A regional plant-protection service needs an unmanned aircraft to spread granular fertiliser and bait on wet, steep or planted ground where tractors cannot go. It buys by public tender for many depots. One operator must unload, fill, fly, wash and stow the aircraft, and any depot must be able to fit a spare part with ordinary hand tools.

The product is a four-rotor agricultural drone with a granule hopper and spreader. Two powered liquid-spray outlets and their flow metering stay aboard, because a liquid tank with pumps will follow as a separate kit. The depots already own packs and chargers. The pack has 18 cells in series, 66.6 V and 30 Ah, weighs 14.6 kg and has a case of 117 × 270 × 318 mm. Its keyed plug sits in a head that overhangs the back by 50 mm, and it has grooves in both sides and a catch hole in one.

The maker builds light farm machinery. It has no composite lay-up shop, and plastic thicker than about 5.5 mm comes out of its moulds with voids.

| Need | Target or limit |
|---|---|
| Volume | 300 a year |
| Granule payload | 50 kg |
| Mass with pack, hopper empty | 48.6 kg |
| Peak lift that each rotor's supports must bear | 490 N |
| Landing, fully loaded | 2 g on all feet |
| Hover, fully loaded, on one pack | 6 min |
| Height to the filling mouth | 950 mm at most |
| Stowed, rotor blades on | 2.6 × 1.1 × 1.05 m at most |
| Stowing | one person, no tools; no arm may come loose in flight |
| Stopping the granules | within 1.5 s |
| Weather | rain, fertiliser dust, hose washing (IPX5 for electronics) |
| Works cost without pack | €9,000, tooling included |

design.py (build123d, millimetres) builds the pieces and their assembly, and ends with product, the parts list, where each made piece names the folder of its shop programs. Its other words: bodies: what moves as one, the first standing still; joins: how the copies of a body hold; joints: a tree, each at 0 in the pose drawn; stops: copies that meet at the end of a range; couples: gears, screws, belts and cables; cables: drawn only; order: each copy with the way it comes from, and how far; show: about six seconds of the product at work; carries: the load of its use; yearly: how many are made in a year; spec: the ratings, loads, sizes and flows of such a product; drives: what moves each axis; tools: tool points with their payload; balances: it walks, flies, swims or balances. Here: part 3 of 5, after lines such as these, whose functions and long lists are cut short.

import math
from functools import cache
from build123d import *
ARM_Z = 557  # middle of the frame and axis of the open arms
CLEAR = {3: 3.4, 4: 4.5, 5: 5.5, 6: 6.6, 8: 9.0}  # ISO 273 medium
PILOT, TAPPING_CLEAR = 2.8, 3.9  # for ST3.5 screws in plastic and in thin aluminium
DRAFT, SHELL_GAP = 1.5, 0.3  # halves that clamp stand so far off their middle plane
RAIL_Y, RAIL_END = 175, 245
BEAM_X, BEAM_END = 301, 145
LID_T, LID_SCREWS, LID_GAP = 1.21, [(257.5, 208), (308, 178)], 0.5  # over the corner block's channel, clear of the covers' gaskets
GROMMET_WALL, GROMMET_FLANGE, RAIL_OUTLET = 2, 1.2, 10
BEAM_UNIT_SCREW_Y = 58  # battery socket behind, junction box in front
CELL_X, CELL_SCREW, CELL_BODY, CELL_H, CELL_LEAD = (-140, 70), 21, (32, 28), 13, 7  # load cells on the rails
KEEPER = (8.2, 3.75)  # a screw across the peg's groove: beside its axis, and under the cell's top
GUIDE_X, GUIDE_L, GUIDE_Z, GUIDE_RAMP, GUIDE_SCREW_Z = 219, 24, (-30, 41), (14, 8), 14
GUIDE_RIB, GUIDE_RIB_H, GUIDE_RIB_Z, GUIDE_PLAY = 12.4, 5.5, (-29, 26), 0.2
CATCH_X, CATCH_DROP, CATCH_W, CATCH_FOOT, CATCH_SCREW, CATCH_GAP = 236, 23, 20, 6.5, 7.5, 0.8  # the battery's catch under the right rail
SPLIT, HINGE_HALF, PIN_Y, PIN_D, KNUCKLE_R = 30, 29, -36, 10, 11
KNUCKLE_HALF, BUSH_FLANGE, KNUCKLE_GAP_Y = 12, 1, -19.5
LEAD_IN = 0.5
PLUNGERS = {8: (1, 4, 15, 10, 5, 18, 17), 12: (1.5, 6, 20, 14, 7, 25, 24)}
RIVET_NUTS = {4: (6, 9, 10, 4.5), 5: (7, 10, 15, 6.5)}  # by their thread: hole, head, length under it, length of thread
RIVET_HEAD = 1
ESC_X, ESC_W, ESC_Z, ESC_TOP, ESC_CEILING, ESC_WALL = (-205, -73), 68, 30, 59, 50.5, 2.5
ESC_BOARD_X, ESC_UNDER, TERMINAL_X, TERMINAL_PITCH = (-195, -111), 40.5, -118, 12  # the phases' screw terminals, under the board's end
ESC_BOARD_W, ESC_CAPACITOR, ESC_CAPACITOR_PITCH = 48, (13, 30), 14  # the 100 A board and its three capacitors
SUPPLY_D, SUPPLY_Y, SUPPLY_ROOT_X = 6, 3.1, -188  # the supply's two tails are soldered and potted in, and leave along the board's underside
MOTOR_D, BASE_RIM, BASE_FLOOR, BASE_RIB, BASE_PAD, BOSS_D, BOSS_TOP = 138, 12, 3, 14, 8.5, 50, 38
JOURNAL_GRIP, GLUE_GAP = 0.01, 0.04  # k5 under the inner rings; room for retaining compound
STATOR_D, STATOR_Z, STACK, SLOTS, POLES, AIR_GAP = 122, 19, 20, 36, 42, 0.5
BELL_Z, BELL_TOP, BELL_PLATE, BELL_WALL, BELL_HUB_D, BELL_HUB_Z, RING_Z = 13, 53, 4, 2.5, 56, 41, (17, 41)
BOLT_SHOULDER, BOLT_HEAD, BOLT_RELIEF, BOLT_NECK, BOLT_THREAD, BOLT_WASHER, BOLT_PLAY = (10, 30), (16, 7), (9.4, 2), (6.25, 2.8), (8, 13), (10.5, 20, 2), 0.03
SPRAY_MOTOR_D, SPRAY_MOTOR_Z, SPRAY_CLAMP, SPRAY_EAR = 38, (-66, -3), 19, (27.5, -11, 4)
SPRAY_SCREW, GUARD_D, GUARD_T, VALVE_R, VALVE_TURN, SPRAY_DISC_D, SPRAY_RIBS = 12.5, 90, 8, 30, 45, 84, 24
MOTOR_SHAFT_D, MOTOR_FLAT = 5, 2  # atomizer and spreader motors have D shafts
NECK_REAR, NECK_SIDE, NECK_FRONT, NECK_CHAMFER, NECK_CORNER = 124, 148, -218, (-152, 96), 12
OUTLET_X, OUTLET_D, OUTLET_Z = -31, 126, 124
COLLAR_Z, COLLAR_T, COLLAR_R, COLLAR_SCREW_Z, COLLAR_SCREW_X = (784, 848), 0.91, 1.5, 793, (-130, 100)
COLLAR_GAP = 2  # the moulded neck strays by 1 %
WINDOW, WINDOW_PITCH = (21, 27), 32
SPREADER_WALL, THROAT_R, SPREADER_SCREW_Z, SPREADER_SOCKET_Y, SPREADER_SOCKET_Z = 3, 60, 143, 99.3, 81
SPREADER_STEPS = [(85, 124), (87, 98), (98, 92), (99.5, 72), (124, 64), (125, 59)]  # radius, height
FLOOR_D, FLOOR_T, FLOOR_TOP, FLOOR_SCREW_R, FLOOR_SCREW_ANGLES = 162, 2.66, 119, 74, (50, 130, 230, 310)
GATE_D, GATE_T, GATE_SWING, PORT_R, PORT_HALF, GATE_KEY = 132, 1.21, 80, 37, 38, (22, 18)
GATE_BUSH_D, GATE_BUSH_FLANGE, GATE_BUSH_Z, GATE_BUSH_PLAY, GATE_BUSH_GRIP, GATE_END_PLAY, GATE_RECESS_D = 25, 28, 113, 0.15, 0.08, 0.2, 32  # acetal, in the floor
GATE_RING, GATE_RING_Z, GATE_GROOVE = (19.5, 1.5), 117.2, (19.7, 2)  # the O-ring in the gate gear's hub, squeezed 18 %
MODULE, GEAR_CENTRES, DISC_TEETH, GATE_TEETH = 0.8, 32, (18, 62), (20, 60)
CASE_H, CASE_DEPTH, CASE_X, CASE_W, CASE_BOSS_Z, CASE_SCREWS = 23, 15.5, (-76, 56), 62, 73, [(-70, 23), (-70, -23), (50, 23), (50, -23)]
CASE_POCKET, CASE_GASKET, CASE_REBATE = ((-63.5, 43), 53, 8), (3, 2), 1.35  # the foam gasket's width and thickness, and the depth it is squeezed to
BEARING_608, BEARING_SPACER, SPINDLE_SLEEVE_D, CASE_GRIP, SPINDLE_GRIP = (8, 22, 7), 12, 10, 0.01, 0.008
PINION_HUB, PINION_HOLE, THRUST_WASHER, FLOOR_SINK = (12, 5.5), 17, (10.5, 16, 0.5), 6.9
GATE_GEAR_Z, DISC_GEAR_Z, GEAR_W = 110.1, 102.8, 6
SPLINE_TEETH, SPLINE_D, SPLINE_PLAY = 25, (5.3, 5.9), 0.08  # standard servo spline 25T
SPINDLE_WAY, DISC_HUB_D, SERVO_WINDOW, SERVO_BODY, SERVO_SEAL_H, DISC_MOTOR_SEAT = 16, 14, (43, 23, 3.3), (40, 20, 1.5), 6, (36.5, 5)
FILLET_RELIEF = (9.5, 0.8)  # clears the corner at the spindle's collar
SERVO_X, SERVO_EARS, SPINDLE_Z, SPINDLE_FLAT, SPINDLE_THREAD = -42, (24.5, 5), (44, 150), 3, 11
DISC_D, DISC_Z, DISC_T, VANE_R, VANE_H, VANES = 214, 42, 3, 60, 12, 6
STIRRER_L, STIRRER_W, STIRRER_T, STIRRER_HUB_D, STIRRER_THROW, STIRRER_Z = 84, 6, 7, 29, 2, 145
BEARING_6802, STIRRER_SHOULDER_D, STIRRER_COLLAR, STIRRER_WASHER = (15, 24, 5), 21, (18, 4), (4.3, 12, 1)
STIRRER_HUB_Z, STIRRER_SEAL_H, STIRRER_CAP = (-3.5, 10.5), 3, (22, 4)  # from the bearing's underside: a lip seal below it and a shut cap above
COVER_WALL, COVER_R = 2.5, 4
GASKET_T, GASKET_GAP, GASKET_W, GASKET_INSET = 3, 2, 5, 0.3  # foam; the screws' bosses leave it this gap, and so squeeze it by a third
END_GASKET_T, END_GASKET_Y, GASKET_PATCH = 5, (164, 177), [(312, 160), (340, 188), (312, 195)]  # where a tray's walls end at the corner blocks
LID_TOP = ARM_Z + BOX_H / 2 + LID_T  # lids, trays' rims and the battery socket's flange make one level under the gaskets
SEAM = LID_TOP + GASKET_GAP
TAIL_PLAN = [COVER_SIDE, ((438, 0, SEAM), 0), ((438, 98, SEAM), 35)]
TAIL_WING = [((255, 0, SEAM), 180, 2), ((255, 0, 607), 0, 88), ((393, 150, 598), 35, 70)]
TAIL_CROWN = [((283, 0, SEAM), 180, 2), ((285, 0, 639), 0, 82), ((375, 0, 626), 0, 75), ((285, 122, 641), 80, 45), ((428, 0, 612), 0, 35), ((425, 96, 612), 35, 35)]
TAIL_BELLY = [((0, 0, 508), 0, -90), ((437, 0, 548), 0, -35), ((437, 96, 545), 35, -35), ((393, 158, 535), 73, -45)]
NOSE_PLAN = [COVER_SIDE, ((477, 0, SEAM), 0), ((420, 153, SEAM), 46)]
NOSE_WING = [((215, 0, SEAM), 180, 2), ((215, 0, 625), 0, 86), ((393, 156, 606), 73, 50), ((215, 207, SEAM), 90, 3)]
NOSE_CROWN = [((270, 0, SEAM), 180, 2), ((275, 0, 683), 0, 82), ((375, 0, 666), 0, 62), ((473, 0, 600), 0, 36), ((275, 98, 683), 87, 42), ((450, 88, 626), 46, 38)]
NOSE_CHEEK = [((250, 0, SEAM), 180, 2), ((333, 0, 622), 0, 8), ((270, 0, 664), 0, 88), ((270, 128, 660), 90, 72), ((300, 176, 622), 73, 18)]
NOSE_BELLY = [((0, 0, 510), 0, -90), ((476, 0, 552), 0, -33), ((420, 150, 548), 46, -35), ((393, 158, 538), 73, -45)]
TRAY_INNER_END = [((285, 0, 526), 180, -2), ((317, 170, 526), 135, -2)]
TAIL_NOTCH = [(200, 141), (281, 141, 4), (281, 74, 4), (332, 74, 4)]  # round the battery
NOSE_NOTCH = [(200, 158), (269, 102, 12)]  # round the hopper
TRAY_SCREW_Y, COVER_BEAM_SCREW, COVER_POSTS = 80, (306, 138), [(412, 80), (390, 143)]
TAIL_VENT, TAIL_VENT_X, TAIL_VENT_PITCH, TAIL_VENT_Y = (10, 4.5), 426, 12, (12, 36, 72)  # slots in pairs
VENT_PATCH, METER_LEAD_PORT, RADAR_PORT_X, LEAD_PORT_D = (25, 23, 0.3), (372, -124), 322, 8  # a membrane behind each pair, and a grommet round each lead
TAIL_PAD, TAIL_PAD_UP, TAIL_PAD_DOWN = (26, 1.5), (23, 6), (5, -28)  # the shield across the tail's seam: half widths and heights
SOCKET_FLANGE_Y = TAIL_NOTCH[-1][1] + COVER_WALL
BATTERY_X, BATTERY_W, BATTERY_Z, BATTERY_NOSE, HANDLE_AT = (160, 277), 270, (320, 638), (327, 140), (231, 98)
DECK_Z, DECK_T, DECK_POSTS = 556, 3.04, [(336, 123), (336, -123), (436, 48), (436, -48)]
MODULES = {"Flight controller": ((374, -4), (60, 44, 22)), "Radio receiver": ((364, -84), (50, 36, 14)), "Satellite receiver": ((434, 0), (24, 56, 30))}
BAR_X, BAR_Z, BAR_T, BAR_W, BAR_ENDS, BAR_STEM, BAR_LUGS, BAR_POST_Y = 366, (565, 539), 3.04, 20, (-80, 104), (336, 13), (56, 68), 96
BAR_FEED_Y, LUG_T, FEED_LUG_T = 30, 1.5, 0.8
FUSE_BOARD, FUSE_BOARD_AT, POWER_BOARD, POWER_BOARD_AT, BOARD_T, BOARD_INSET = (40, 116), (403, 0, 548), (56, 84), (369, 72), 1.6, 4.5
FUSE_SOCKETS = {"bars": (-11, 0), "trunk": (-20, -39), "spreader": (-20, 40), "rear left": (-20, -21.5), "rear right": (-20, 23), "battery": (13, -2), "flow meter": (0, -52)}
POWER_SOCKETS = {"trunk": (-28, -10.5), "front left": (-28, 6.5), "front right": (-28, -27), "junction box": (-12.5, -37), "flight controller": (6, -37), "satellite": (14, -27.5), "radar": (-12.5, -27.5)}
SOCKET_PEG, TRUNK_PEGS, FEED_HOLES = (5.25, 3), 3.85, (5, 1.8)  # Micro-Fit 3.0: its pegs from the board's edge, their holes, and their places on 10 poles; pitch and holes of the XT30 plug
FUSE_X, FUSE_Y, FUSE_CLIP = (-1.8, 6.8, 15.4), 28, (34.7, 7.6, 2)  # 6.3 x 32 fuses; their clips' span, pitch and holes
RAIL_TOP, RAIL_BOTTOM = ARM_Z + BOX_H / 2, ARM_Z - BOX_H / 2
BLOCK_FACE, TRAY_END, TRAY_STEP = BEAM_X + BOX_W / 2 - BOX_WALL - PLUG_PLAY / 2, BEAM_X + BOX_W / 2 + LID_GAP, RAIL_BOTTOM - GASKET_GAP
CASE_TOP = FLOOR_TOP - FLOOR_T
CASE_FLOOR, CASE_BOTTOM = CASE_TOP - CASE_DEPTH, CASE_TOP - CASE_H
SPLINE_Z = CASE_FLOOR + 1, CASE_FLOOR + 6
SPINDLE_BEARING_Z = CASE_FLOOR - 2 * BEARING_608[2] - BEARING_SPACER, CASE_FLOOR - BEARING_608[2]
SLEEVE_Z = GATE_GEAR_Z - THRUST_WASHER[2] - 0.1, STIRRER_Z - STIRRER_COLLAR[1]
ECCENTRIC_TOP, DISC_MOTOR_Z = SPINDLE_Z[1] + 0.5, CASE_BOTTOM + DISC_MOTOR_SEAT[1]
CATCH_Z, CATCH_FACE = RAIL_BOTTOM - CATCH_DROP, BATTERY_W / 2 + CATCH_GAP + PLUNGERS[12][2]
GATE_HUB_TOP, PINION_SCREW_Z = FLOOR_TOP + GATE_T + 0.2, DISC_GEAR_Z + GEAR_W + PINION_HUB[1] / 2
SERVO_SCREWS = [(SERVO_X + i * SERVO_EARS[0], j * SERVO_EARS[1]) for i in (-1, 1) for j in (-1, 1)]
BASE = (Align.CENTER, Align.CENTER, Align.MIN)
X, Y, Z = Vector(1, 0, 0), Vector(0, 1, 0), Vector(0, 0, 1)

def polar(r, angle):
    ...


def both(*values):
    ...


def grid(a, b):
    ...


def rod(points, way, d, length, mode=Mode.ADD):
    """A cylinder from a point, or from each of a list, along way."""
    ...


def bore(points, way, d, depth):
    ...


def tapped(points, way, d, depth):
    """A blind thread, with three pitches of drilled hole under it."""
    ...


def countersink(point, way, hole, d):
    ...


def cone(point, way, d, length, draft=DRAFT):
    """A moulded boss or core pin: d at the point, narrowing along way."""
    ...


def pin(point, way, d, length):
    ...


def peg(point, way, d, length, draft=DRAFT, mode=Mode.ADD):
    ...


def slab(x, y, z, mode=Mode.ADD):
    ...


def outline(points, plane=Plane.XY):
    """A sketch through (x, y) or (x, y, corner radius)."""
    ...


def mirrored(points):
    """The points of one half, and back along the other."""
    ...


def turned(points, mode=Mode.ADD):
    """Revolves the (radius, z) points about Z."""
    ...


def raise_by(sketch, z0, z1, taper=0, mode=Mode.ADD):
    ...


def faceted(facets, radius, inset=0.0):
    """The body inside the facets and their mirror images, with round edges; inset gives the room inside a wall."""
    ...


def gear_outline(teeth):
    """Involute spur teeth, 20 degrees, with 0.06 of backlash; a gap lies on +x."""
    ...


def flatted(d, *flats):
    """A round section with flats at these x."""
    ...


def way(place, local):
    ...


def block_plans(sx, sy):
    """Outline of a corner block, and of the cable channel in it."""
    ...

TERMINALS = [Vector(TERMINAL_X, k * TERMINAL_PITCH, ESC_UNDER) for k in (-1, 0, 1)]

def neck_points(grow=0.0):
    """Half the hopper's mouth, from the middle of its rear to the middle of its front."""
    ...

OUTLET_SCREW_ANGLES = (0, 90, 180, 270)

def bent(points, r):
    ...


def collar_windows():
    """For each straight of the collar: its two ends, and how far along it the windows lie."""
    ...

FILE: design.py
def make_collar_half():
    """The right half; turned over, it is the left one."""
    height, screw = COLLAR_Z[1] - COLLAR_Z[0], sum(COLLAR_Z) / 2 - COLLAR_SCREW_Z
    inner, outer = neck_points(COLLAR_GAP), neck_points(COLLAR_GAP + COLLAR_T)
    with BuildPart() as collar:
        raise_by(outline(bent(outer, COLLAR_R + COLLAR_T) + bent(inner, COLLAR_R)[::-1]), -height / 2, height / 2)
        for a, b, places in collar_windows():
            along = (b - a).normalized()
            if places:
                with BuildSketch(Plane(a, x_dir=along, z_dir=along.cross(Z))):
                    with Locations(*[(s, 0) for s in places]):
                        RectangleRounded(*WINDOW, 2)
        extrude(amount=2, both=True, mode=Mode.SUBTRACT)
        bore([(x, NECK_SIDE, z) for x in COLLAR_SCREW_X for z in both(screw)], Y, CLEAR[4], 2 * COLLAR_GAP)
    return collar.part


# Spreader


def moulded_spreader_housing():
    w, r, top = SPREADER_WALL, OUTLET_D / 2 + RIVET_HEAD, 157  # it sits on the rivet nuts' heads, clear of the moulded spigot
    steps = SPREADER_STEPS
    inside = [(steps[5][0] - w, steps[5][1]), (steps[4][0] - w + 0.7, steps[4][1] - 2.6), (steps[3][0] - w, steps[3][1] - 2.2), (steps[2][0] - w, steps[2][1] - 1.8),
              (steps[1][0] - w, steps[1][1] - 1.8), (steps[0][0] - w, OUTLET_Z - w)]
    with BuildPart() as housing:
        turned([(THROAT_R, OUTLET_Z), (r, OUTLET_Z), (r + 0.4, top), (r + 0.4 + w - 0.4, top), (r + w + 0.6, OUTLET_Z), *[(*p, 2.5) for p in steps[:-1]], steps[-1], *inside, (THROAT_R, OUTLET_Z - w)])
        for angle in FLOOR_SCREW_ANGLES:  # they carry the floor and stop the gate
            rod(polar(FLOOR_SCREW_R, angle) + Z * FLOOR_TOP, Z, 8, OUTLET_Z - w - FLOOR_TOP)
            peg(polar(FLOOR_SCREW_R, angle) + Z * OUTLET_Z, Z, 8.5, 10)
            bore(polar(FLOOR_SCREW_R, angle) + Z * FLOOR_TOP, Z, PILOT, 12.5)
    return housing.part


def make_spreader_housing():
    with BuildPart() as housing:
        add(moulded_spreader_housing())
        for angle in OUTLET_SCREW_ANGLES:
            bore(polar(OUTLET_D / 2 - 1, angle) + Z * SPREADER_SCREW_Z, polar(1, angle), CLEAR[4], 6)
        bore((0, 90, SPREADER_SOCKET_Z), Y, 12, 12)  # M12 x 1 for the socket
    return housing.part


def ports(turn):
    """The two outlets for the granules."""
    with BuildSketch() as sketch:
        for middle in (turn + 90, turn + 270):
            Polygon((0, 0), *[polar(2 * THROAT_R, middle + a) for a in (-PORT_HALF, PORT_HALF)], align=None)
        Circle(THROAT_R, mode=Mode.INTERSECT)
        Circle(PORT_R, mode=Mode.SUBTRACT)
        fillet(sketch.vertices(), 3)
    return sketch.sketch


def make_gate_floor():
    with BuildPart() as floor:
        Cylinder(FLOOR_D / 2, FLOOR_T, align=BASE)
        raise_by(ports(0), 0, FLOOR_T, mode=Mode.SUBTRACT)
        bore((0, 0, 0), Z, GATE_BUSH_D, FLOOR_T)
        bore([polar(FLOOR_SCREW_R, angle) for angle in FLOOR_SCREW_ANGLES], Z, TAPPING_CLEAR, FLOOR_T)
        bore(CASE_SCREWS, Z, CLEAR[3], FLOOR_T)
        for place in CASE_SCREWS:  # the gate slides over their heads
            countersink((*place, FLOOR_T), -Z, CLEAR[3], FLOOR_SINK)
    return floor.part


def make_gate_bush():
    """The gate's journal and the O-ring's track; its flange keeps the gear down"""
    r, seat, top = (GATE_KEY[0] + GATE_BUSH_PLAY) / 2, (GATE_BUSH_D + GATE_BUSH_GRIP) / 2, FLOOR_TOP - 0.1
    with BuildPart() as bush:
        turned([(r, top), (seat - 0.3, top), (seat, top - 0.3), (seat, CASE_TOP), (GATE_BUSH_FLANGE / 2, CASE_TOP), (GATE_BUSH_FLANGE / 2, GATE_BUSH_Z), (r + 0.7, GATE_BUSH_Z), (r, GATE_BUSH_Z + 0.7)])
    return bush.part


def make_gate():
    """Drawn shut; its tab runs between two bosses of the housing."""
    with BuildPart() as gate:
        with BuildSketch() as plan:
            Circle(GATE_D / 2)
            with Locations(Rot(0, 0, -GATE_SWING / 2) * Pos(GATE_D / 2, 0)):
                RectangleRounded(24, 17, 2)
            add(ports(-GATE_SWING), mode=Mode.SUBTRACT)
            add(flatted(GATE_KEY[0] + 0.2, *both(GATE_KEY[1] / 2 + 0.1)), mode=Mode.SUBTRACT)
        extrude(amount=GATE_T)
    return gate.part


def case_pocket(wider=0.0):
    (x0, x1), width, r = CASE_POCKET
    return outline(mirrored([(x, width / 2 + wider, r + wider) for x in (x0 - wider, x1 + wider)]))

def make_gear_case():
    """Carries the spindle's bearings, the disc's motor and the gate's servo. It is packed with grease, and shut by the floor on its gasket, the gate's O-ring, two V-rings and the servo's seal"""
    (x0, x1), y, seat = CASE_X, CASE_W / 2, BEARING_608[1]
    with BuildPart() as case:
        raise_by(outline([(x0, -y, 8), (x1, -y, 8), (x1, y, 8), (x0, y, 8)]), CASE_BOTTOM, CASE_TOP)
        rod((0, 0, CASE_BOSS_Z), Z, seat + 5, CASE_BOTTOM - CASE_BOSS_Z)
        raise_by(case_pocket(), CASE_FLOOR, CASE_TOP, mode=Mode.SUBTRACT)
        raise_by(case_pocket(CASE_GASKET[0]), CASE_TOP - CASE_REBATE, CASE_TOP, mode=Mode.SUBTRACT)
        bore((0, 0, CASE_BOSS_Z), Z, SPINDLE_WAY, CASE_H + 10)
        bore((0, 0, SPINDLE_BEARING_Z[0]), Z, seat - CASE_GRIP, CASE_H + 10)
        countersink((0, 0, CASE_FLOOR), -Z, seat - CASE_GRIP, seat - CASE_GRIP + 2 * LEAD_IN)
        bore((GEAR_CENTRES, 0, CASE_BOTTOM), Z, *DISC_MOTOR_SEAT)  # lifts the motor 9 clear of the disc
        bore((GEAR_CENTRES, 0, CASE_BOTTOM), Z, PINION_HOLE, CASE_H)  # the motor goes in with its pinion on
        with BuildSketch(Plane.XY.offset(CASE_BOTTOM)):
            with Locations((SERVO_X, 0)):
                RectangleRounded(*SERVO_WINDOW)
        extrude(amount=CASE_H, mode=Mode.SUBTRACT)
        bore([(GEAR_CENTRES, s, CASE_BOTTOM) for s in both(SPRAY_SCREW)], Z, CLEAR[3], CASE_H)
        tapped([(*p, CASE_TOP) for p in CASE_SCREWS], -Z, 3, 7.5)
        for p in SERVO_SCREWS:
            if p[0] > SERVO_X:
                bore((*p, CASE_BOTTOM), Z, 3, CASE_H)
            else:
                tapped((*p, CASE_BOTTOM), Z, 3, 7)
    return case.part


def make_case_gasket():
    """Stuck in the rebate round the gears' pocket"""
    width, t = CASE_GASKET
    with BuildPart() as gasket:
        raise_by(case_pocket(width - GASKET_INSET), 0, t)
        raise_by(case_pocket(), 0, t, mode=Mode.SUBTRACT)
    return gasket.part


def make_servo_seal():
    """Squeezed between the servo and its window"""
    with BuildPart() as seal:
        with BuildSketch():
            RectangleRounded(*SERVO_WINDOW)
            RectangleRounded(*SERVO_BODY, mode=Mode.SUBTRACT)
            offset(amount=0.12)
        extrude(amount=SERVO_SEAL_H)
    return seal.part


def make_gate_gear():
    """Its hub runs in the floor's bush, carries the O-ring, and drives the gate by two flats"""
    (root, width), r = GATE_GROOVE, GATE_KEY[0] / 2
    with BuildPart() as gear:
        raise_by(gear_outline(GATE_TEETH[1]), GATE_GEAR_Z, GATE_GEAR_Z + GEAR_W)
        bore((0, 0, GATE_BUSH_Z - GATE_END_PLAY), Z, GATE_RECESS_D, GEAR_W)
        rod((0, 0, GATE_GEAR_Z), Z, GATE_KEY[0], FLOOR_TOP - GATE_GEAR_Z)
        turned([(x, GATE_RING_Z + z) for x, z in mirrored([(root / 2, width / 2), (r, width / 2)])], Mode.SUBTRACT)
        raise_by(flatted(GATE_KEY[0], *both(GATE_KEY[1] / 2)), FLOOR_TOP, GATE_HUB_TOP)
        bore((0, 0, GATE_GEAR_Z), Z, THRUST_WASHER[0], GATE_HUB_TOP)
    return gear.part


def servo_spline(play=0.0):
    """Its teeth are clocked to the pinion's."""
    return outline([polar(SPLINE_D[k % 2] / 2 + play, 180 * k / SPLINE_TEETH) for k in range(2 * SPLINE_TEETH)])


def make_servo_pinion():
    top, low = GATE_GEAR_Z + GEAR_W, SPLINE_Z[0]
    with BuildPart() as pinion:
        raise_by(gear_outline(GATE_TEETH[0]), GATE_GEAR_Z, top)
        rod((0, 0, low), Z, 10, GATE_GEAR_Z - low)
        raise_by(servo_spline(SPLINE_PLAY), *SPLINE_Z, mode=Mode.SUBTRACT)
        bore((0, 0, low), Z, CLEAR[3], top)
        bore((0, 0, top), -Z, 6.5, 3.5)
    return pinion.part


def make_disc_gear():
    with BuildPart() as gear:
        raise_by(gear_outline(DISC_TEETH[1]), DISC_GEAR_Z, DISC_GEAR_Z + GEAR_W)
        rod((0, 0, DISC_GEAR_Z), Z, 14, SLEEVE_Z[0] - DISC_GEAR_Z)
        raise_by(flatted(BEARING_608[0] + 0.1, SPINDLE_FLAT + 0.05), DISC_GEAR_Z, GATE_GEAR_Z, mode=Mode.SUBTRACT)
        bore((0, 0, DISC_GEAR_Z), Z, *FILLET_RELIEF)
    return gear.part


def make_motor_pinion():
    with BuildPart() as pinion:
        raise_by(gear_outline(DISC_TEETH[0]), DISC_GEAR_Z, DISC_GEAR_Z + GEAR_W)
        rod((0, 0, DISC_GEAR_Z + GEAR_W), Z, *PINION_HUB)
        bore((0, 0, DISC_GEAR_Z), Z, MOTOR_SHAFT_D + 0.03, GEAR_W + PINION_HUB[1])
        bore((0, 0, PINION_SCREW_Z), X, 3, PINION_HUB[0])
    return pinion.part


def make_spindle():
    """Carries disc, gear and eccentric on flats"""
    r, journal, (low, high) = BEARING_608[0] / 2, (BEARING_608[0] + SPINDLE_GRIP) / 2, SPINDLE_Z
    with BuildPart() as spindle:
        turned([(0, low), (r - 0.3, low), (journal, low + 0.3), (journal, CASE_FLOOR), (r + 1.7, CASE_FLOOR), (r + 1.7, DISC_GEAR_Z), (r, DISC_GEAR_Z), (r, high - 0.3), (r - 0.3, high), (0, high)])
        for z in ((low, SPINDLE_BEARING_Z[0]), (DISC_GEAR_Z, high)):
            slab((SPINDLE_FLAT, 2 * r), both(2 * r), z, Mode.SUBTRACT)
        tapped((0, 0, low), Z, 4, SPINDLE_THREAD)
        tapped((0, 0, high), -Z, 4, SPINDLE_THREAD)
    return spindle.part


def make_spindle_spacer():
    return ring(8.1, 12, BEARING_SPACER)


def make_spindle_sleeve():
    return ring(8.1, SPINDLE_SLEEVE_D, SLEEVE_Z[1] - SLEEVE_Z[0])


def make_stirrer_eccentric():
    """About its journal; the spindle lies to +x of that. The stirrer's seal runs on its collar"""
    (collar, _), r = STIRRER_COLLAR, (BEARING_6802[0] + JOURNAL_GRIP) / 2
    with BuildPart() as eccentric:
        turned([(0, SLEEVE_Z[1]), (collar / 2, SLEEVE_Z[1]), (collar / 2, STIRRER_Z - LEAD_IN), (collar / 2 - LEAD_IN, STIRRER_Z), (r, STIRRER_Z),
                (r, ECCENTRIC_TOP - LEAD_IN), (r - LEAD_IN, ECCENTRIC_TOP), (0, ECCENTRIC_TOP)])
        raise_by(flatted(BEARING_608[0] + 0.1, SPINDLE_FLAT + 0.05).moved(Pos(STIRRER_THROW, 0)), SLEEVE_Z[1], ECCENTRIC_TOP, mode=Mode.SUBTRACT)
    return eccentric.part


def make_stirrer():
    """Rides free on the eccentric, so it only shakes and creeps round in the granules, and keeps them from bridging without grinding them"""
    (_, seat, width), (low, high), (cap, cap_h) = BEARING_6802, STIRRER_HUB_Z, STIRRER_CAP
    with BuildPart() as stirrer:
        with BuildSketch(Plane.XY.offset(low)) as plan:
            Circle(STIRRER_HUB_D / 2)
            SlotOverall(STIRRER_L, STIRRER_W)
            fillet(plan.vertices().filter_by(lambda v: abs(v.X) < STIRRER_HUB_D / 2 and abs(v.Y) > 1), 5)
        extrude(amount=STIRRER_T)
        rod((0, 0, low), Z, STIRRER_HUB_D, high - low)
        bore((0, 0, low), Z, STIRRER_SHOULDER_D, high - low)
        bore((0, 0, low), Z, seat - JOURNAL_GRIP, width - low)
        countersink((0, 0, low), Z, seat - JOURNAL_GRIP, seat - JOURNAL_GRIP + 2 * LEAD_IN)
        bore((0, 0, high), -Z, cap, cap_h)
        countersink((0, 0, high), -Z, cap, cap + 2 * LEAD_IN)
    return stirrer.part


def make_spreader_disc():
    r, top, hub = DISC_D / 2, DISC_Z + DISC_T, SPINDLE_BEARING_Z[0]
    with BuildPart() as disc:
        turned([(2.25, DISC_Z), (r, DISC_Z), (r - 0.1, top), (DISC_HUB_D / 2 + 0.6, top, 1.5), (DISC_HUB_D / 2, hub - 2), (5.8, hub), (2.25, hub)])
        with BuildSketch(Plane.XY.offset(top)):
            with PolarLocations((VANE_R + r - 1) / 2, VANES):
                SlotOverall(r - 1 - VANE_R, 3)
        extrude(amount=VANE_H, taper=DRAFT)
        raise_by(flatted(BEARING_608[0] + 0.7, SPINDLE_FLAT + 0.35), hub, SPINDLE_Z[0], 0.55, Mode.SUBTRACT)  # fits at its foot; the bearing squares it
    return disc.part


# Covers


def cover_body(plan, blocks, notch, inset):
    """A cover's outside, or with inset the room under it. Each block stands 2 back from the one under it."""
    solids = []
    for k, facets in enumerate(blocks):
        sides = [(tuple(Vector(p) - polar(2 * k, heading)), heading, 2) for p, heading in plan]
        solids.append(faceted(sides + [((0, 0, SEAM - 20), 0, -90)] + facets, COVER_R, inset).split(Plane.XY.offset(SEAM - (1 if inset else 0))))
    foot, top = ([(x + inset + grow, y + inset + grow, *r) for x, y, *r in notch] for grow in (0, 3.5))
    wires = [outline(mirrored(points)).wire().moved(Pos(0, 0, z)) for points, z in ((foot, SEAM - 2), (top, SEAM + 98))]
    return solids[0].fuse(*solids[1:]).cut(Solid.make_loft(wires, ruled=True))


COVER_WELLS = [(x, s, LID_TOP) for x, y in (COVER_BEAM_SCREW, *COVER_POSTS) for s in both(y)]
TAIL_SHAPE = TAIL_PLAN, [TAIL_WING, TAIL_CROWN], TAIL_NOTCH
NOSE_SHAPE = NOSE_PLAN, [NOSE_WING, NOSE_CROWN, NOSE_CHEEK], NOSE_NOTCH


def cover(shape):
    room = cover_body(*shape, COVER_WALL).cut(*[cone(p, Z, 12.5, 100, -0.7) for p in COVER_WELLS])
    with BuildPart() as shell:
        add(cover_body(*shape, 0).cut(room))
        add([cone(p, Z, 12.3, GASKET_GAP + 1, -0.7) for p in COVER_WELLS])
        add([cone((x, y, z + 3), Z, 8.2, 100, -0.7).fuse(pin((x, y, z), Z, CLEAR[4], 4)) for x, y, z in COVER_WELLS], mode=Mode.SUBTRACT)
    return shell.part


def tail_pad(end, rim):
    """One half of the raised shield on the tail's end; it narrows away from the seam."""
    (half, proud), (tip, height), x = TAIL_PAD, end, TAIL_PLAN[1][0][0]
    rings = [Wire.make_polygon([(x + s - lean, side * y, rim + z) for s, side in ((-1, -1), (proud, -1), (proud, 1), (-1, 1))]) for y, z, lean in ((half, 0, 0), (tip, height, abs(height) / 30))]
    return Solid.make_loft(rings, ruled=True)


def make_tail_cover():
    with BuildPart() as shell:
        add(cover(TAIL_SHAPE))
        add(tail_pad(TAIL_PAD_UP, SEAM))
    return shell.part


def make_nose_cover():
    return cover(NOSE_SHAPE)


def seam_plan(shape, inset):
    """The outline of a cover's rim, or a line so far inside it."""
    plan, (wing, *_), notch = shape
    with BuildSketch() as sketch:
        Rectangle(1200, 800)
        for (x, y, _), heading, *_ in plan + [facet for facet in wing if facet[0][2] == SEAM]:
            with Locations(*[Pos(x, side * y) * Rot(0, 0, side * heading) * Pos(-inset, 0) for side in (-1, 1)]):
                Rectangle(1600, 1600, align=(Align.MIN, Align.CENTER), mode=Mode.SUBTRACT)
        fillet(sketch.vertices(), max(COVER_R - inset, 1))
        add(outline(mirrored([(x + inset, y + inset, *r) for x, y, *r in notch])), mode=Mode.SUBTRACT)
    return sketch.sketch


def tray_corner(x, z, inset=0.0):
    """The point at this x and z on the wall that cuts a tray's inner corner."""
    (x0, y0, z0), _, draft = TRAY_INNER_END[1]
    return x, y0 + x - x0 + math.sqrt(2) * ((z - z0) * math.tan(math.radians(-draft)) - inset)


def lid_plan(shape):
    """Over both corner blocks, and under a cover's rim as far as its tray."""
    with BuildSketch() as sketch:
        add([block_plans(1, side)[0] for side in (-1, 1)])
        with Locations((RAIL_END, BEAM_END), Pos(RAIL_END, -BEAM_END) * Rot(0, 0, -90)):
            Rectangle(100, 100, align=Align.MIN, mode=Mode.INTERSECT)
        offset(amount=-LID_GAP)
        add(seam_plan(shape, 0))
        add(outline(mirrored([tray_corner(x, LID_TOP, -LID_GAP) for x in (TRAY_END, 500)])), mode=Mode.SUBTRACT)
        with Locations(*[(x, s) for x, y in LID_SCREWS for s in both(y)]):
            Circle(CLEAR[3] / 2, mode=Mode.SUBTRACT)
        with Locations(*[p[:2] for p in COVER_WELLS[:2]]):
            Circle(CLEAR[4] / 2, mode=Mode.SUBTRACT)
    return sketch.sketch


def make_block_lid():
    """Shuts a rear block's channel and the tail cover's underside, bedded in sealant; turned over, it fits the other side"""
    with BuildPart() as lid:
        raise_by(lid_plan(TAIL_SHAPE), 0, LID_T)
        split(bisect_by=Plane.XZ.offset(-SOCKET_FLANGE_Y - LID_GAP), keep=Keep.BOTTOM)
    return lid.part


def make_nose_lid():
    """Shuts both front blocks' channels and the nose cover's underside toward the hopper, bedded in sealant"""
    with BuildPart() as lid:
        raise_by(lid_plan(NOSE_SHAPE), 0, LID_T)
        bore([(BEAM_X, y) for y in both(BEAM_UNIT_SCREW_Y)], Z, CLEAR[4], LID_T)
    return lid.part


def cover_gasket(shape):
    """One closed loop, stuck on the lid and the tray's rim; two patches bridge the joints between these."""
    with BuildSketch() as room:
        add(seam_plan(shape, GASKET_INSET + GASKET_W))
        add([outline([(x, side * y) for x, y in GASKET_PATCH]) for side in (-1, 1)], mode=Mode.SUBTRACT)
    with BuildPart() as gasket:
        raise_by(seam_plan(shape, GASKET_INSET), 0, GASKET_T)
        raise_by(room.sketch, 0, GASKET_T, mode=Mode.SUBTRACT)
    return gasket.part


def make_tail_gasket():
    return cover_gasket(TAIL_SHAPE)


def make_nose_gasket():
    return cover_gasket(NOSE_SHAPE)


def make_tray_gasket():
    """Stuck on a tray's rim under the cross beam and the corner blocks"""
    outer, inner = (mirrored([tray_corner(x, TRAY_STEP, inset) for x in (BLOCK_FACE, TRAY_INNER_END[0][0][0] + inset)]) for inset in (GASKET_INSET, GASKET_INSET + GASKET_W))
    with BuildPart() as gasket:
        raise_by(outline(outer + inner[::-1]), 0, GASKET_T)
    return gasket.part


def make_end_gasket():
    """Stuck on a corner block, where the tray's wall ends; x runs up it"""
    with BuildPart() as gasket:
        Box(RAIL_TOP - TRAY_STEP, END_GASKET_Y[1] - END_GASKET_Y[0], END_GASKET_T, align=BASE)
    return gasket.part


def tray_body(plan, belly, inset):
    sides = [(p, heading, -2) for p, heading in plan] + [((0, 0, SEAM + 20), 0, 90)]
    return faceted(sides + belly + TRAY_INNER_END, COVER_R, inset)


def tray_wells(posts):
    """Place, top, width and floor of each boss that is cored from below."""
    return [*[(BEAM_X, y, RAIL_BOTTOM, 13, 3) for y in both(TRAY_SCREW_Y)], *[(*p, 10, 14) for p in COVER_WELLS[2:]], *[(*p, 8.5, 14) for p in posts]]


def over_tray():
    """The room above a tray's rim, which steps down under the cross beam."""
    side = outline([(200, TRAY_STEP), (TRAY_END, TRAY_STEP), (TRAY_END + 0.7, LID_TOP), (600, LID_TOP), (600, 700), (200, 700)], Plane.XZ.offset(300))
    return Solid.extrude(side.face(), Y * 600)


def tray(plan, belly, posts, openings):
    """The lower half of nose or tail; it is screwed under the cross beam. posts: x, y and underside of what it carries."""
    wells, within = tray_wells(posts), tray_body(plan, belly, COVER_WALL / 2)
    cores = [cone((x, y, z - floor), -Z, d - 4.4, 100, -0.7) for x, y, z, d, floor in wells]
    holes = [pin((x, y, z), -Z, *((CLEAR[4], floor + 1) if floor < 5 else (PILOT, floor - 2))) for x, y, z, _, floor in wells]  # the pilots are blind: the bus bars' screws are live
    with BuildPart() as shell:
        add(tray_body(plan, belly, 0).cut(over_tray(), tray_body(plan, belly, COVER_WALL)))
        add([cone((x, y, z), -Z, d, 100, -0.7) & within for x, y, z, d, _ in wells])
        add(cores + openings, mode=Mode.SUBTRACT)
        add(holes, mode=Mode.SUBTRACT)
    return shell.part


def board_holes(size, centre=(0, 0)):
    return [(centre[0] + x, centre[1] + y) for x, y in grid(size[0] / 2 - BOARD_INSET, size[1] / 2 - BOARD_INSET)]


TAIL_POSTS = [(BAR_X, BAR_POST_Y, BAR_Z[0]), (BAR_X, -BAR_POST_Y, BAR_Z[1]), *[(x, y, FUSE_BOARD_AT[2]) for x, y in board_holes(FUSE_BOARD, FUSE_BOARD_AT)]]
NOSE_POSTS = [(x, y, DECK_Z) for x, y in DECK_POSTS]


LEAD_PORTS = [(*METER_LEAD_PORT, TAIL_BELLY[0][0][2]), (RADAR_PORT_X, 0, NOSE_BELLY[0][0][2])]  # in the tail's floor and in the nose's


def make_tail_tray():
    with BuildPart() as vents:
        with BuildSketch(Plane.XY.offset(556)):
            with Locations(*[(TAIL_VENT_X, y) for y in both(*TAIL_VENT_Y)]):
                with GridLocations(0, TAIL_VENT_PITCH, 1, 2):
                    SlotOverall(*TAIL_VENT)
        extrude(amount=-50, taper=-0.6)
    with BuildPart() as shell:
        add(tray(TAIL_PLAN, TAIL_BELLY, TAIL_POSTS, [*vents.solids(), pin(LEAD_PORTS[0], Z, LEAD_PORT_D, COVER_WALL)]))
        add(tail_pad(TAIL_PAD_DOWN, LID_TOP))
    return shell.part


def vent_place(y):
    """On the inside of the tail's sloping wall, over a pair of slots."""
    (x, _, z), _, elevation = TAIL_BELLY[1]
    wall = Pos(x, y, z) * Rot(0, -90 - elevation, 0) * Pos(0, 0, COVER_WALL)
    return wall * Pos((TAIL_VENT_X - wall.position.X) / way(wall, X).X, 0, 0)


def make_nose_tray():
    return tray(NOSE_PLAN, NOSE_BELLY, NOSE_POSTS, [pin(LEAD_PORTS[1], Z, LEAD_PORT_D, COVER_WALL)])


def module_screws(name):
    (x, y), (_, width, _) = MODULES[name]
    return [(x, y + s) for s in both(width / 2 + 4.5)]


def make_avionics_deck():
    """Under the nose cover"""
    half = [(328, 131, 5), (398, 131, 5), (398, 62, 8), (446, 62, 5)]
    with BuildPart() as deck:
        raise_by(outline(mirrored(half)), 0, DECK_T)
        bore(DECK_POSTS, Z, TAPPING_CLEAR, DECK_T)
        for name in MODULES:
            bore(module_screws(name), Z, 3, DECK_T)
        bore(board_holes(POWER_BOARD, POWER_BOARD_AT), Z, 4.2, DECK_T)
    return deck.part


def make_bus_bar():
    """The plus bar; turned over, it is the minus bar. 61 mm2 of copper, insulated by epoxy powder except under its lugs"""
    x0, x1, (tip, y) = BAR_X - BAR_W / 2, BAR_X + BAR_W / 2, BAR_STEM
    plan = outline([(x1, BAR_ENDS[0], 3), (x1, BAR_ENDS[1], 3), (x0, BAR_ENDS[1], 3), (x0, y + BAR_W / 2, 3), (tip - 10, y + BAR_W / 2, 3),
                    (tip - 10, y - BAR_W / 2, 3), (x0, y - BAR_W / 2, 3), (x0, BAR_ENDS[0], 3)])
    with BuildPart() as bar:
        raise_by(plan, 0, BAR_T)
        bore(BAR_STEM, Z, CLEAR[6], BAR_T)
        bore((BAR_X, BAR_POST_Y), Z, TAPPING_CLEAR, BAR_T)
        bore([(BAR_X, s) for s in (*both(*BAR_LUGS), BAR_FEED_Y)], Z, CLEAR[5], BAR_T)
    return bar.part


def bare_board(size, hole, sockets):
    x, y = sockets["trunk"]
    with BuildPart() as board:
        with BuildSketch():
            RectangleRounded(*size, 2)
            with Locations(*board_holes(size)):
                Circle(hole / 2, mode=Mode.SUBTRACT)
        extrude(amount=BOARD_T)
        bore([(x + SOCKET_PEG[0], y + s) for s in both(TRUNK_PEGS)], Z, SOCKET_PEG[1], BOARD_T)
    return board.part


def make_fuse_board():
    span, pitch, hole = FUSE_CLIP
    with BuildPart() as board:
        add(bare_board(FUSE_BOARD, 3.7, FUSE_SOCKETS))
        bore(Vector(FUSE_SOCKETS["spreader"]) + X * SOCKET_PEG[0], Z, SOCKET_PEG[1], BOARD_T)
        bore([Vector(FUSE_SOCKETS["bars"]) + Y * s for s in both(FEED_HOLES[0] / 2)], Z, FEED_HOLES[1], BOARD_T)
        bore([(x, FUSE_Y + s) for x in FUSE_X for s in both(span / 2, span / 2 - pitch)], Z, hole, BOARD_T)
    return board.part


def make_power_board():
    return bare_board(POWER_BOARD, 3.2, POWER_SOCKETS)


# Bought parts


def key_socket(top, across, depth):
    with BuildSketch(Plane.XY.offset(top)) as socket:
        RegularPolygon(across / 2, 6, major_radius=False)
    extrude(socket.sketch, amount=-depth, mode=Mode.SUBTRACT)


@cache
def screw(name):
    """ISO 4762, 7380, 10642 and 4026 screws, and tapping screws with pan heads."""
    kind, size = name.split()
    d, length = map(float, size.lstrip("M").split("x"))
    r = d / 2
    with BuildPart() as part:
        if kind == "ISO4762":
            head = {3: 5.5, 4: 7, 5: 8.5, 6: 10, 8: 13}[d] / 2
            turned([(0, -length), (r, -length), (r, 0), (head, 0), (head, d), (0, d)])
            key_socket(d, {3: 2.5, 4: 3, 5: 4, 6: 5, 8: 6}[d], 0.55 * d)
        elif kind == "ISO7380":
            head, high = {3: 5.7, 4: 7.6, 5: 9.5, 8: 14}[d] / 2, 0.55 * d
            turned([(0, -length), (r, -length), (r, 0), (head, 0), (0.85 * head, 0.55 * high), (0.45 * head, high), (0, high)])
            key_socket(high, {3: 2, 4: 2.5, 5: 3, 8: 5}[d], 0.6 * high)
        elif kind == "ISO10642":
            turned([(0, -length), (r, -length), (r, -0.62 * d), (1.12 * d, 0), (0, 0)])
            key_socket(0, 2 * d / 3, 0.44 * d)
        elif kind == "ISO4026":
            turned([(0, -length), (0.76 * r, -length), (r, 0.12 * d - length), (r, 0), (0, 0)])
            key_socket(0, r, 0.52 * d)
        else:
            head, high = {2.9: (2.8, 2.4), 3.5: (3.3, 2.9)}[d]
            turned([(0, -length), (0.35, -length), (r, 0.8 * d - length), (r, 0), (head, 0), (head, high - 1.2), (head - 1.05, high), (0, high)])
            for x, y in ((1.7, 0.4), (0.4, 1.7)):
                slab((-x, x), (-y, y), (high - 1.5, high), Mode.SUBTRACT)
    return part.part


@cache
def lock_nut(d):
    """ISO 10511"""
    across, body, high = {4: (7, 3.2, 5), 5: (8, 4.7, 6.4), 8: (13, 6.8, 9.2)}[d]
    with BuildPart() as nut:
        with BuildSketch():
            RegularPolygon(across / 2, 6, major_radius=False)
        extrude(amount=body)
        peg((0, 0, body), Z, 0.94 * across, high - body, 15)
        bore((0, 0, 0), Z, d, high)
    return nut.part


def make_blade_bolt():
    """Its head bears on z = 0."""
    (d, length), (head, high), (relief, under), (neck, neck_l), (screw_d, screw_l) = BOLT_SHOULDER, BOLT_HEAD, BOLT_RELIEF, BOLT_NECK, BOLT_THREAD
    r, tip = screw_d / 2, -length - screw_l
    with BuildPart() as bolt:
        turned([(0, tip), (r - 0.75, tip), (r, tip + 0.75), (r, -length - neck_l), (neck / 2, -length - neck_l), (neck / 2, -length), (d / 2 - 0.3, -length), (d / 2, 0.3 - length),
                (d / 2, -under), (relief / 2, -under), (relief / 2, 0), (head / 2, 0), (head / 2, high - 0.6), (head / 2 - 0.6, high), (0, high)])
        key_socket(high, 5, 4.2)
    return bolt.part


def rivet_nut(d, head=RIVET_HEAD):
    """Its head bears on z = 0. It is drawn without the bulge that setting raises behind the wall"""
    (hole, across, length, threaded), neck = RIVET_NUTS[d], d / 2 + 0.3
    with BuildPart() as nut:
        turned([(d / 2, -length), (hole / 2 - 0.4, -length), (hole / 2, 0.4 - length), (hole / 2, 0), (across / 2, 0), (across / 2, head), (neck, head), (neck, threaded - length), (d / 2, threaded - length)])
    return nut.part


@cache
def bearing_rings(inside, outside, width, track):
    """A deep-groove bearing: the inner ring with its row of balls, and the outer ring with their groove."""
    r, gap = track / 2, 0.05
    row = lambda x: [(x, 0), (x, width / 2 - 1), (x + 0.6, width / 2 - 1), (x + 0.6, width / 2 + 1), (x, width / 2 + 1), (x, width)]
    with BuildPart() as inner:
        turned([(inside / 2, width), (inside / 2, 0), *row(r)])
    with BuildPart() as outer:
        turned([(outside / 2, width), (outside / 2, 0), *row(r + gap)])
    return inner.part, outer.part


def ring(inside, outside, high):
    """Washers, sleeves, bearing rings and, with no inside, dowel pins."""
    with BuildPart() as part:
        Cylinder(outside / 2, high, align=BASE)
        if inside:
            bore((0, 0, 0), Z, inside, high)
        else:
            chamfer(part.edges().filter_by(GeomType.CIRCLE), 0.6)
    return part.part


def grommet(hole, wall, lip=0.5):
    """Its flange lies on z = 0; its lip springs out behind the wall."""
    r, inside = hole / 2 + 0.04, hole / 2 - GROMMET_WALL
    end = [(r + lip, -wall), (r - 0.4, -wall - 1.2), (inside, -wall - 1.2)] if lip else [(inside, -wall)]
    with BuildPart() as part:
        turned([(inside, GROMMET_FLANGE), (r + 1, GROMMET_FLANGE), (r + 1, 0), (r, 0), (r, -wall), *end])
    return part.part


def v_ring(shaft):
    """It is stretched over its shaft, and its lip is bent back by the face at z = 0."""
    with BuildPart() as seal:
        turned([(shaft / 2 + r, z) for r, z in ((-0.25, 1.3), (0.7, 1.3), (1.9, -0.5), (2.4, -0.5), (1.2, 2), (3, 2), (3, 3), (2, 4.5), (-0.25, 4.5))])
    return seal.part


def make_stirrer_seal():
    """A rubber-covered ring; its lip points down and in, onto the collar."""
    inside, outside, high = STIRRER_COLLAR[0] / 2, BEARING_6802[1] / 2 + 0.04, STIRRER_SEAL_H
    with BuildPart() as seal:
        turned([(outside, 0), (outside, high), (inside + 0.6, high), (inside - 0.35, 0.8), (inside + 0.3, 0.5), (inside + 1.2, high - 1), (outside - 1, high - 1), (outside - 1, 0)])
    return seal.part


def make_stirrer_cap():
    """A rubber-covered steel cup, upside down over the spindle's screw."""
    r, high = STIRRER_CAP[0] / 2 + 0.04, STIRRER_CAP[1]
    with BuildPart() as cap:
        turned([(0, high), (r, high), (r, 0.5), (r - 0.3, 0), (r - 1.5, 0), (r - 1.5, high - 1.1), (0, high - 1.1)])
    return cap.part


def make_hinge_bush():
    """The chamfer on its flange leads the knuckle into the fork."""
    with BuildPart() as bush:
        turned([(PIN_D / 2 + 0.02, BUSH_FLANGE), (7.5, BUSH_FLANGE), (9, 0.3), (9, 0), (PIN_D / 2 + 1, 0), (PIN_D / 2 + 1, -8), (PIN_D / 2 + 0.02, -8)])
    return bush.part


def plunger_body(d):
    """An index plunger; its hexagon bears on z = 0."""
    pitch, pin_d, length, across, high, _, _ = PLUNGERS[d]
    with BuildPart() as body:
        rod((0, 0, 0), -Z, d, length)
        chamfer(body.edges().group_by(Axis.Z)[0], 0.6 * pitch)
        with BuildSketch():
            RegularPolygon(across / 2, 6, major_radius=False)
        extrude(amount=high)
        bore((0, 0, high), -Z, pin_d + 0.06, high + length)
    return body.part


def plunger_pin(d):
    """With its knob; the spring in the body holds it out."""
    _, pin_d, length, _, high, knob, knob_h = PLUNGERS[d]
    r, tip, low = pin_d / 2, -length - pin_d, high + 0.3
    with BuildPart() as part:
        turned([(0, tip), (0.84 * r, tip), (r, tip + 0.16 * r), (r, low), (0.3 * knob, low), (0.3 * knob, low + 0.4 * knob_h, 4), (knob / 2, low + 0.6 * knob_h, 1.5), (knob / 2, low + knob_h, 4), (0, low + knob_h)])
    return part.part

def make_stator_core():
    """Laminations on an aluminium spider"""
    r = STATOR_D / 2
    with BuildPart() as core:
        with BuildSketch(Plane.XY.offset(STATOR_Z)):
            Circle(r)
            Circle(r - 2, mode=Mode.SUBTRACT)
            with PolarLocations(r, SLOTS, 180 / SLOTS):
                Rectangle(8, 2, mode=Mode.SUBTRACT)
            with PolarLocations(r - 10, SLOTS):
                Rectangle(17, 3.6)
            Circle(r - 17)
            Circle((BOSS_D + GLUE_GAP) / 2, mode=Mode.SUBTRACT)
            with PolarLocations(34, 9):
                Circle(5, mode=Mode.SUBTRACT)
        extrude(amount=STACK)
        rod((0, 0, STATOR_Z - 3), Z, BOSS_D + 6, 3)
        bore((0, 0, STATOR_Z - 3), Z, BOSS_D + GLUE_GAP, 3)
    return core.part


def make_stator_winding():
    """36 coils, joined under the core, where the phase leads are soldered on"""
    r = STATOR_D / 2
    with BuildPart() as winding:
        with PolarLocations(r - 9.6, SLOTS):
            with Locations((0, 0, STATOR_Z + STACK / 2)):
                Box(13.6, 7.4, STACK + 8)
                Box(13.6, 3.6, STACK, mode=Mode.SUBTRACT)
        turned([(r - 8, STATOR_Z - 7), (r - 4, STATOR_Z - 7), (r - 4, STATOR_Z - 3), (r - 8, STATOR_Z - 3)])
        slab((-r + 3, -r + 8), (-12, 12), (BASE_FLOOR + 1, STATOR_Z - 6))
    return winding.part


def make_magnet_ring():
    """42 magnets in a steel ring"""
    r = MOTOR_D / 2 - BELL_WALL
    with BuildPart() as rotor:
        turned([(r - 2, RING_Z[0]), (r - 0.02, RING_Z[0]), (r - 0.02, RING_Z[1]), (r - 2, RING_Z[1])])
        with PolarLocations(STATOR_D / 2 + AIR_GAP + 1.75, POLES):
            with Locations((0, 0, STATOR_Z + STACK / 2)):
                Box(3.5, 7.6, STACK)
    return rotor.part


def make_controller_board():
    """Potted, with its power stage against the case's ceiling. A rib stands between each two of the phases' terminals"""
    with BuildPart() as board:
        slab(ESC_BOARD_X, both(ESC_BOARD_W / 2), (ESC_UNDER, ESC_CEILING))
        slab((ESC_BOARD_X[0], SUPPLY_ROOT_X), both(9), (ESC_UNDER - SUPPLY_D - 1.5, ESC_UNDER))
        bore(TERMINALS, Z, 5, 8)
        for y in both(TERMINAL_PITCH / 2):
            slab((TERMINAL_X - 7, ESC_BOARD_X[1]), (y - 0.6, y + 0.6), (ESC_UNDER - 5, ESC_UNDER))
        rod([(ESC_X[0] + 14, k * ESC_CAPACITOR_PITCH, ESC_CEILING - 2) for k in (-1, 0, 1)], X, *ESC_CAPACITOR)
    return board.part


def small_motor(d, length):
    """A sealed brushless motor below its face at z = 0."""
    with BuildPart() as motor:
        turned([(3.55, 0), (d / 2 - 1, 0), (d / 2, -1), (d / 2, 1 - length), (d / 2 - 1, -length), (0, -length), (0, -20), (3.55, -20)])
        bore([(0, y, 0) for y in both(SPRAY_SCREW)], -Z, 3, 6)
    return motor.part


def motor_side_holes():
    """Mouth and direction of the threads in an atomizer motor's back cap; they come in two pairs, for a left and a right arm."""
    return [(polar(SPRAY_MOTOR_D / 2, a) + Z * (SPRAY_MOTOR_Z[0] - SPRAY_EAR[1]), polar(-1, a)) for a in both(VALVE_TURN, 180 - VALVE_TURN)]


def make_atomizer_motor():
    with BuildPart() as motor:
        add(small_motor(SPRAY_MOTOR_D, SPRAY_MOTOR_Z[1] - SPRAY_MOTOR_Z[0]))
        for mouth, inward in motor_side_holes():
            bore(mouth, inward, 3, 6)
    return motor.part


def make_spreader_motor():
    return small_motor(36, 44)


def make_atomizer_shaft():
    seat = GUARD_T + 1
    with BuildPart() as shaft:
        rod((0, 0, -19.9), Z, 7, 19.9 + seat)
        raise_by(flatted(MOTOR_SHAFT_D, MOTOR_FLAT), seat, seat + 10.5)
    return shaft.part


def make_spreader_motor_shaft():
    with BuildPart() as shaft:
        rod((0, 0, -19.9), Z, 7, 19.9 + DISC_GEAR_Z - DISC_MOTOR_Z)
        raise_by(flatted(MOTOR_SHAFT_D, MOTOR_FLAT), DISC_GEAR_Z - DISC_MOTOR_Z, DISC_GEAR_Z - DISC_MOTOR_Z + GEAR_W + PINION_HUB[1])
    return shaft.part


def make_atomizer_valve():
    """Its outlet is the M8 stud, its inlet the barb for 6 mm bore hose."""
    with BuildPart() as valve:
        turned([(2.5, -GUARD_T), (4, -GUARD_T), (4, 0), (7, 0), (7, 8), (9.5, 9), (9.5, 33), (7, 35), (7, 44), (3.5, 44), (3.5, 53), (2.5, 53)])
    return valve.part


def make_servo_case():
    """About its output; the ears bear on z = 0."""
    x, top = SERVO_X + GEAR_CENTRES, CASE_FLOOR - CASE_BOTTOM
    with BuildPart() as case:
        with BuildSketch(Plane.XY.offset(top)):
            with Locations((x, 0)):
                RectangleRounded(*SERVO_BODY)
        extrude(amount=-37)
        slab((x - 27, x + 27), (-9, 9), (-2.5, 0))
        bore([(x + i, j, 0) for i, j in grid(*SERVO_EARS)], -Z, CLEAR[3], 2.5)
        bore((0, 0, top), -Z, 6.1, 8)
    return case.part


def make_servo_output():
    top = CASE_FLOOR - CASE_BOTTOM
    with BuildPart() as output:
        rod((0, 0, top - 7.9), Z, 6, 8.5)
        raise_by(servo_spline(), top, SPLINE_Z[1] - CASE_BOTTOM)
        bore((0, 0, SPLINE_Z[1] - CASE_BOTTOM), -Z, 3, 7)
    return output.part


def make_spreader_socket():
    """With the plug of its lead on it."""
    with BuildPart() as socket:
        turned([(0, -8), (6, -8), (6, 0), (8, 0), (8, 3), (6, 3), (6, 6), (7.5, 6), (7.5, 18), (5, 28), (0, 28)])
    return socket.part


def make_battery():
    (x0, x1), y, (z0, z1) = BATTERY_X, BATTERY_W / 2, BATTERY_Z
    nose_x, nose_w = BATTERY_NOSE
    with BuildPart() as battery:
        raise_by(outline([(x0, -y, 8), (x1, -y, 8), (x1, y, 8), (x0, y, 8)]), z0, z1)
        chamfer(battery.edges().group_by(Axis.Z)[-1] + battery.edges().group_by(Axis.Z)[0], 4)
        for z in (z1 - 46, z0 + 16):  # the seams under its head and over its foot
            slab((x0 - 5, x1 + 5), (-y - 5, y + 5), (z, z + 2), Mode.SUBTRACT)
            raise_by(outline([(x0 + 1.5, 1.5 - y, 6.5), (x1 - 1.5, 1.5 - y, 6.5), (x1 - 1.5, y - 1.5, 6.5), (x0 + 1.5, y - 1.5, 6.5)]), z, z + 2)
        bore((CATCH_X, y, CATCH_Z), -Y, PLUNGERS[12][1] + 0.6, 7)  # a steel-lined hole for the catch
        extrude(outline([(y - 7, z0), (y, z0), (y, z0 + 15)], Plane.YZ.offset(CATCH_X)), amount=4, both=True, mode=Mode.SUBTRACT)  # pushes the catch back on the way in
        extrude(outline([(x1 - 10, RAIL_TOP + 12), (nose_x, RAIL_TOP + 12), (nose_x, z1 - 16), (nose_x - 12, z1 - 8), (x1 - 10, z1 - 3)], Plane.XZ), amount=nose_w / 2, both=True)
        slab((BEAM_X - 12.2, BEAM_X + 12.2), (-44.2, 44.2), (RAIL_TOP + 12, RAIL_TOP + 28), Mode.SUBTRACT)  # its contacts
        for side in (-1, 1):
            slab([GUIDE_X + s for s in both((GUIDE_RIB + GUIDE_PLAY) / 2)], (side * (y - 6), side * y), (z0, ARM_Z + GUIDE_RIB_Z[1]), Mode.SUBTRACT)
            for x in (x0 + 22, x1 - 22):
                slab((x - 3, x + 3), (side * (y - 2), side * y), (z0 + 24, z1 - 60), Mode.SUBTRACT)
        slab((x1 - 3, x1), (30 - y, y - 30), (z0 + 24, z1 - 140), Mode.SUBTRACT)
        slab((x0 + 46, x1 - 24), (-62, 62), (z1 - 8, z1), Mode.SUBTRACT)  # room for the fingers
        for s, d in ((-88, 15), (-60, 6), (-48, 6), (-36, 6), (-24, 6)):  # power button and charge lamps
            rod((x0 + 20, s, z1), Z, d, 1.5)
        bore([(HANDLE_AT[0], s, z1) for s in both(HANDLE_AT[1])], -Z, 5, 8)
    return battery.part


def make_battery_handle():
    z = BATTERY_Z[1]
    with BuildPart() as handle:
        with BuildSketch(Plane.YZ):
            with BuildLine():
                ThreePointArc((-92, z), (0, z + 30), (92, z))
                Line((92, z), (72, z))
                ThreePointArc((72, z), (0, z + 22), (-72, z))
                Line((-72, z), (-92, z))
            make_face()
        extrude(amount=11, both=True)
        for side in (-1, 1):
            slab(both(11), (side * 80, side * (HANDLE_AT[1] + 7)), (z, z + 4))
        bore([(0, y, z) for y in both(HANDLE_AT[1])], Z, CLEAR[5], 4)
    return handle.part


def make_battery_socket():
    """Blades on top, a terminal under it for each bus bar; it is bedded on the beam in sealant"""
    x, y = BAR_STEM
    with BuildPart() as socket:
        slab((BEAM_X - 15, x - 6), (-66, 66), (RAIL_TOP, RAIL_TOP + 12))
        slab((BEAM_X - 12, BEAM_X + 12), (-44, 44), (RAIL_TOP + 12, RAIL_TOP + 16))
        chamfer(socket.edges().group_by(Axis.Z)[-1], 2)
        for start, under in ((TAIL_NOTCH[-2][0], RAIL_TOP), (TRAY_END, RAIL_TOP - 3)):  # the cover's gasket lies on this flange
            slab((start, TAIL_NOTCH[-1][0] + 6), both(SOCKET_FLANGE_Y), (under, LID_TOP))
        with Locations((BEAM_X, 0, RAIL_TOP + 16)):
            with GridLocations(0, 7, 1, 12):
                Box(18, 2, 11, align=BASE)
        slab((x - 12, x + 9), (-y - 10, y + 10), (RAIL_TOP - 8, RAIL_TOP + 1))
        for side, z in zip((1, -1), BAR_Z):
            slab((x - 9, x + 9), (side * (y - 9), side * (y + 9)), (z + BAR_T, RAIL_TOP - 7))
            bore((x, side * y, z + BAR_T), Z, 6, 11)
            bore((BEAM_X, side * BEAM_UNIT_SCREW_Y, RAIL_TOP), Z, CLEAR[4], 12)
            bore((BEAM_X, side * BEAM_UNIT_SCREW_Y, RAIL_TOP + 6), Z, 8, 6)
    return socket.part


def cable_lug(t, barrel, length):
    with BuildPart() as lug:
        with BuildSketch():
            with Locations((-3, 0)):
                SlotOverall(16, 10)
        extrude(amount=t)
        rod((-8, 0, barrel / 2), -X, barrel, length)
        bore((0, 0, 0), Z, 5.3, t)
    return lug.part


KEEPER_AT = Vector(KEEPER[0], CELL_BODY[1] / 2, CELL_H - KEEPER[1])
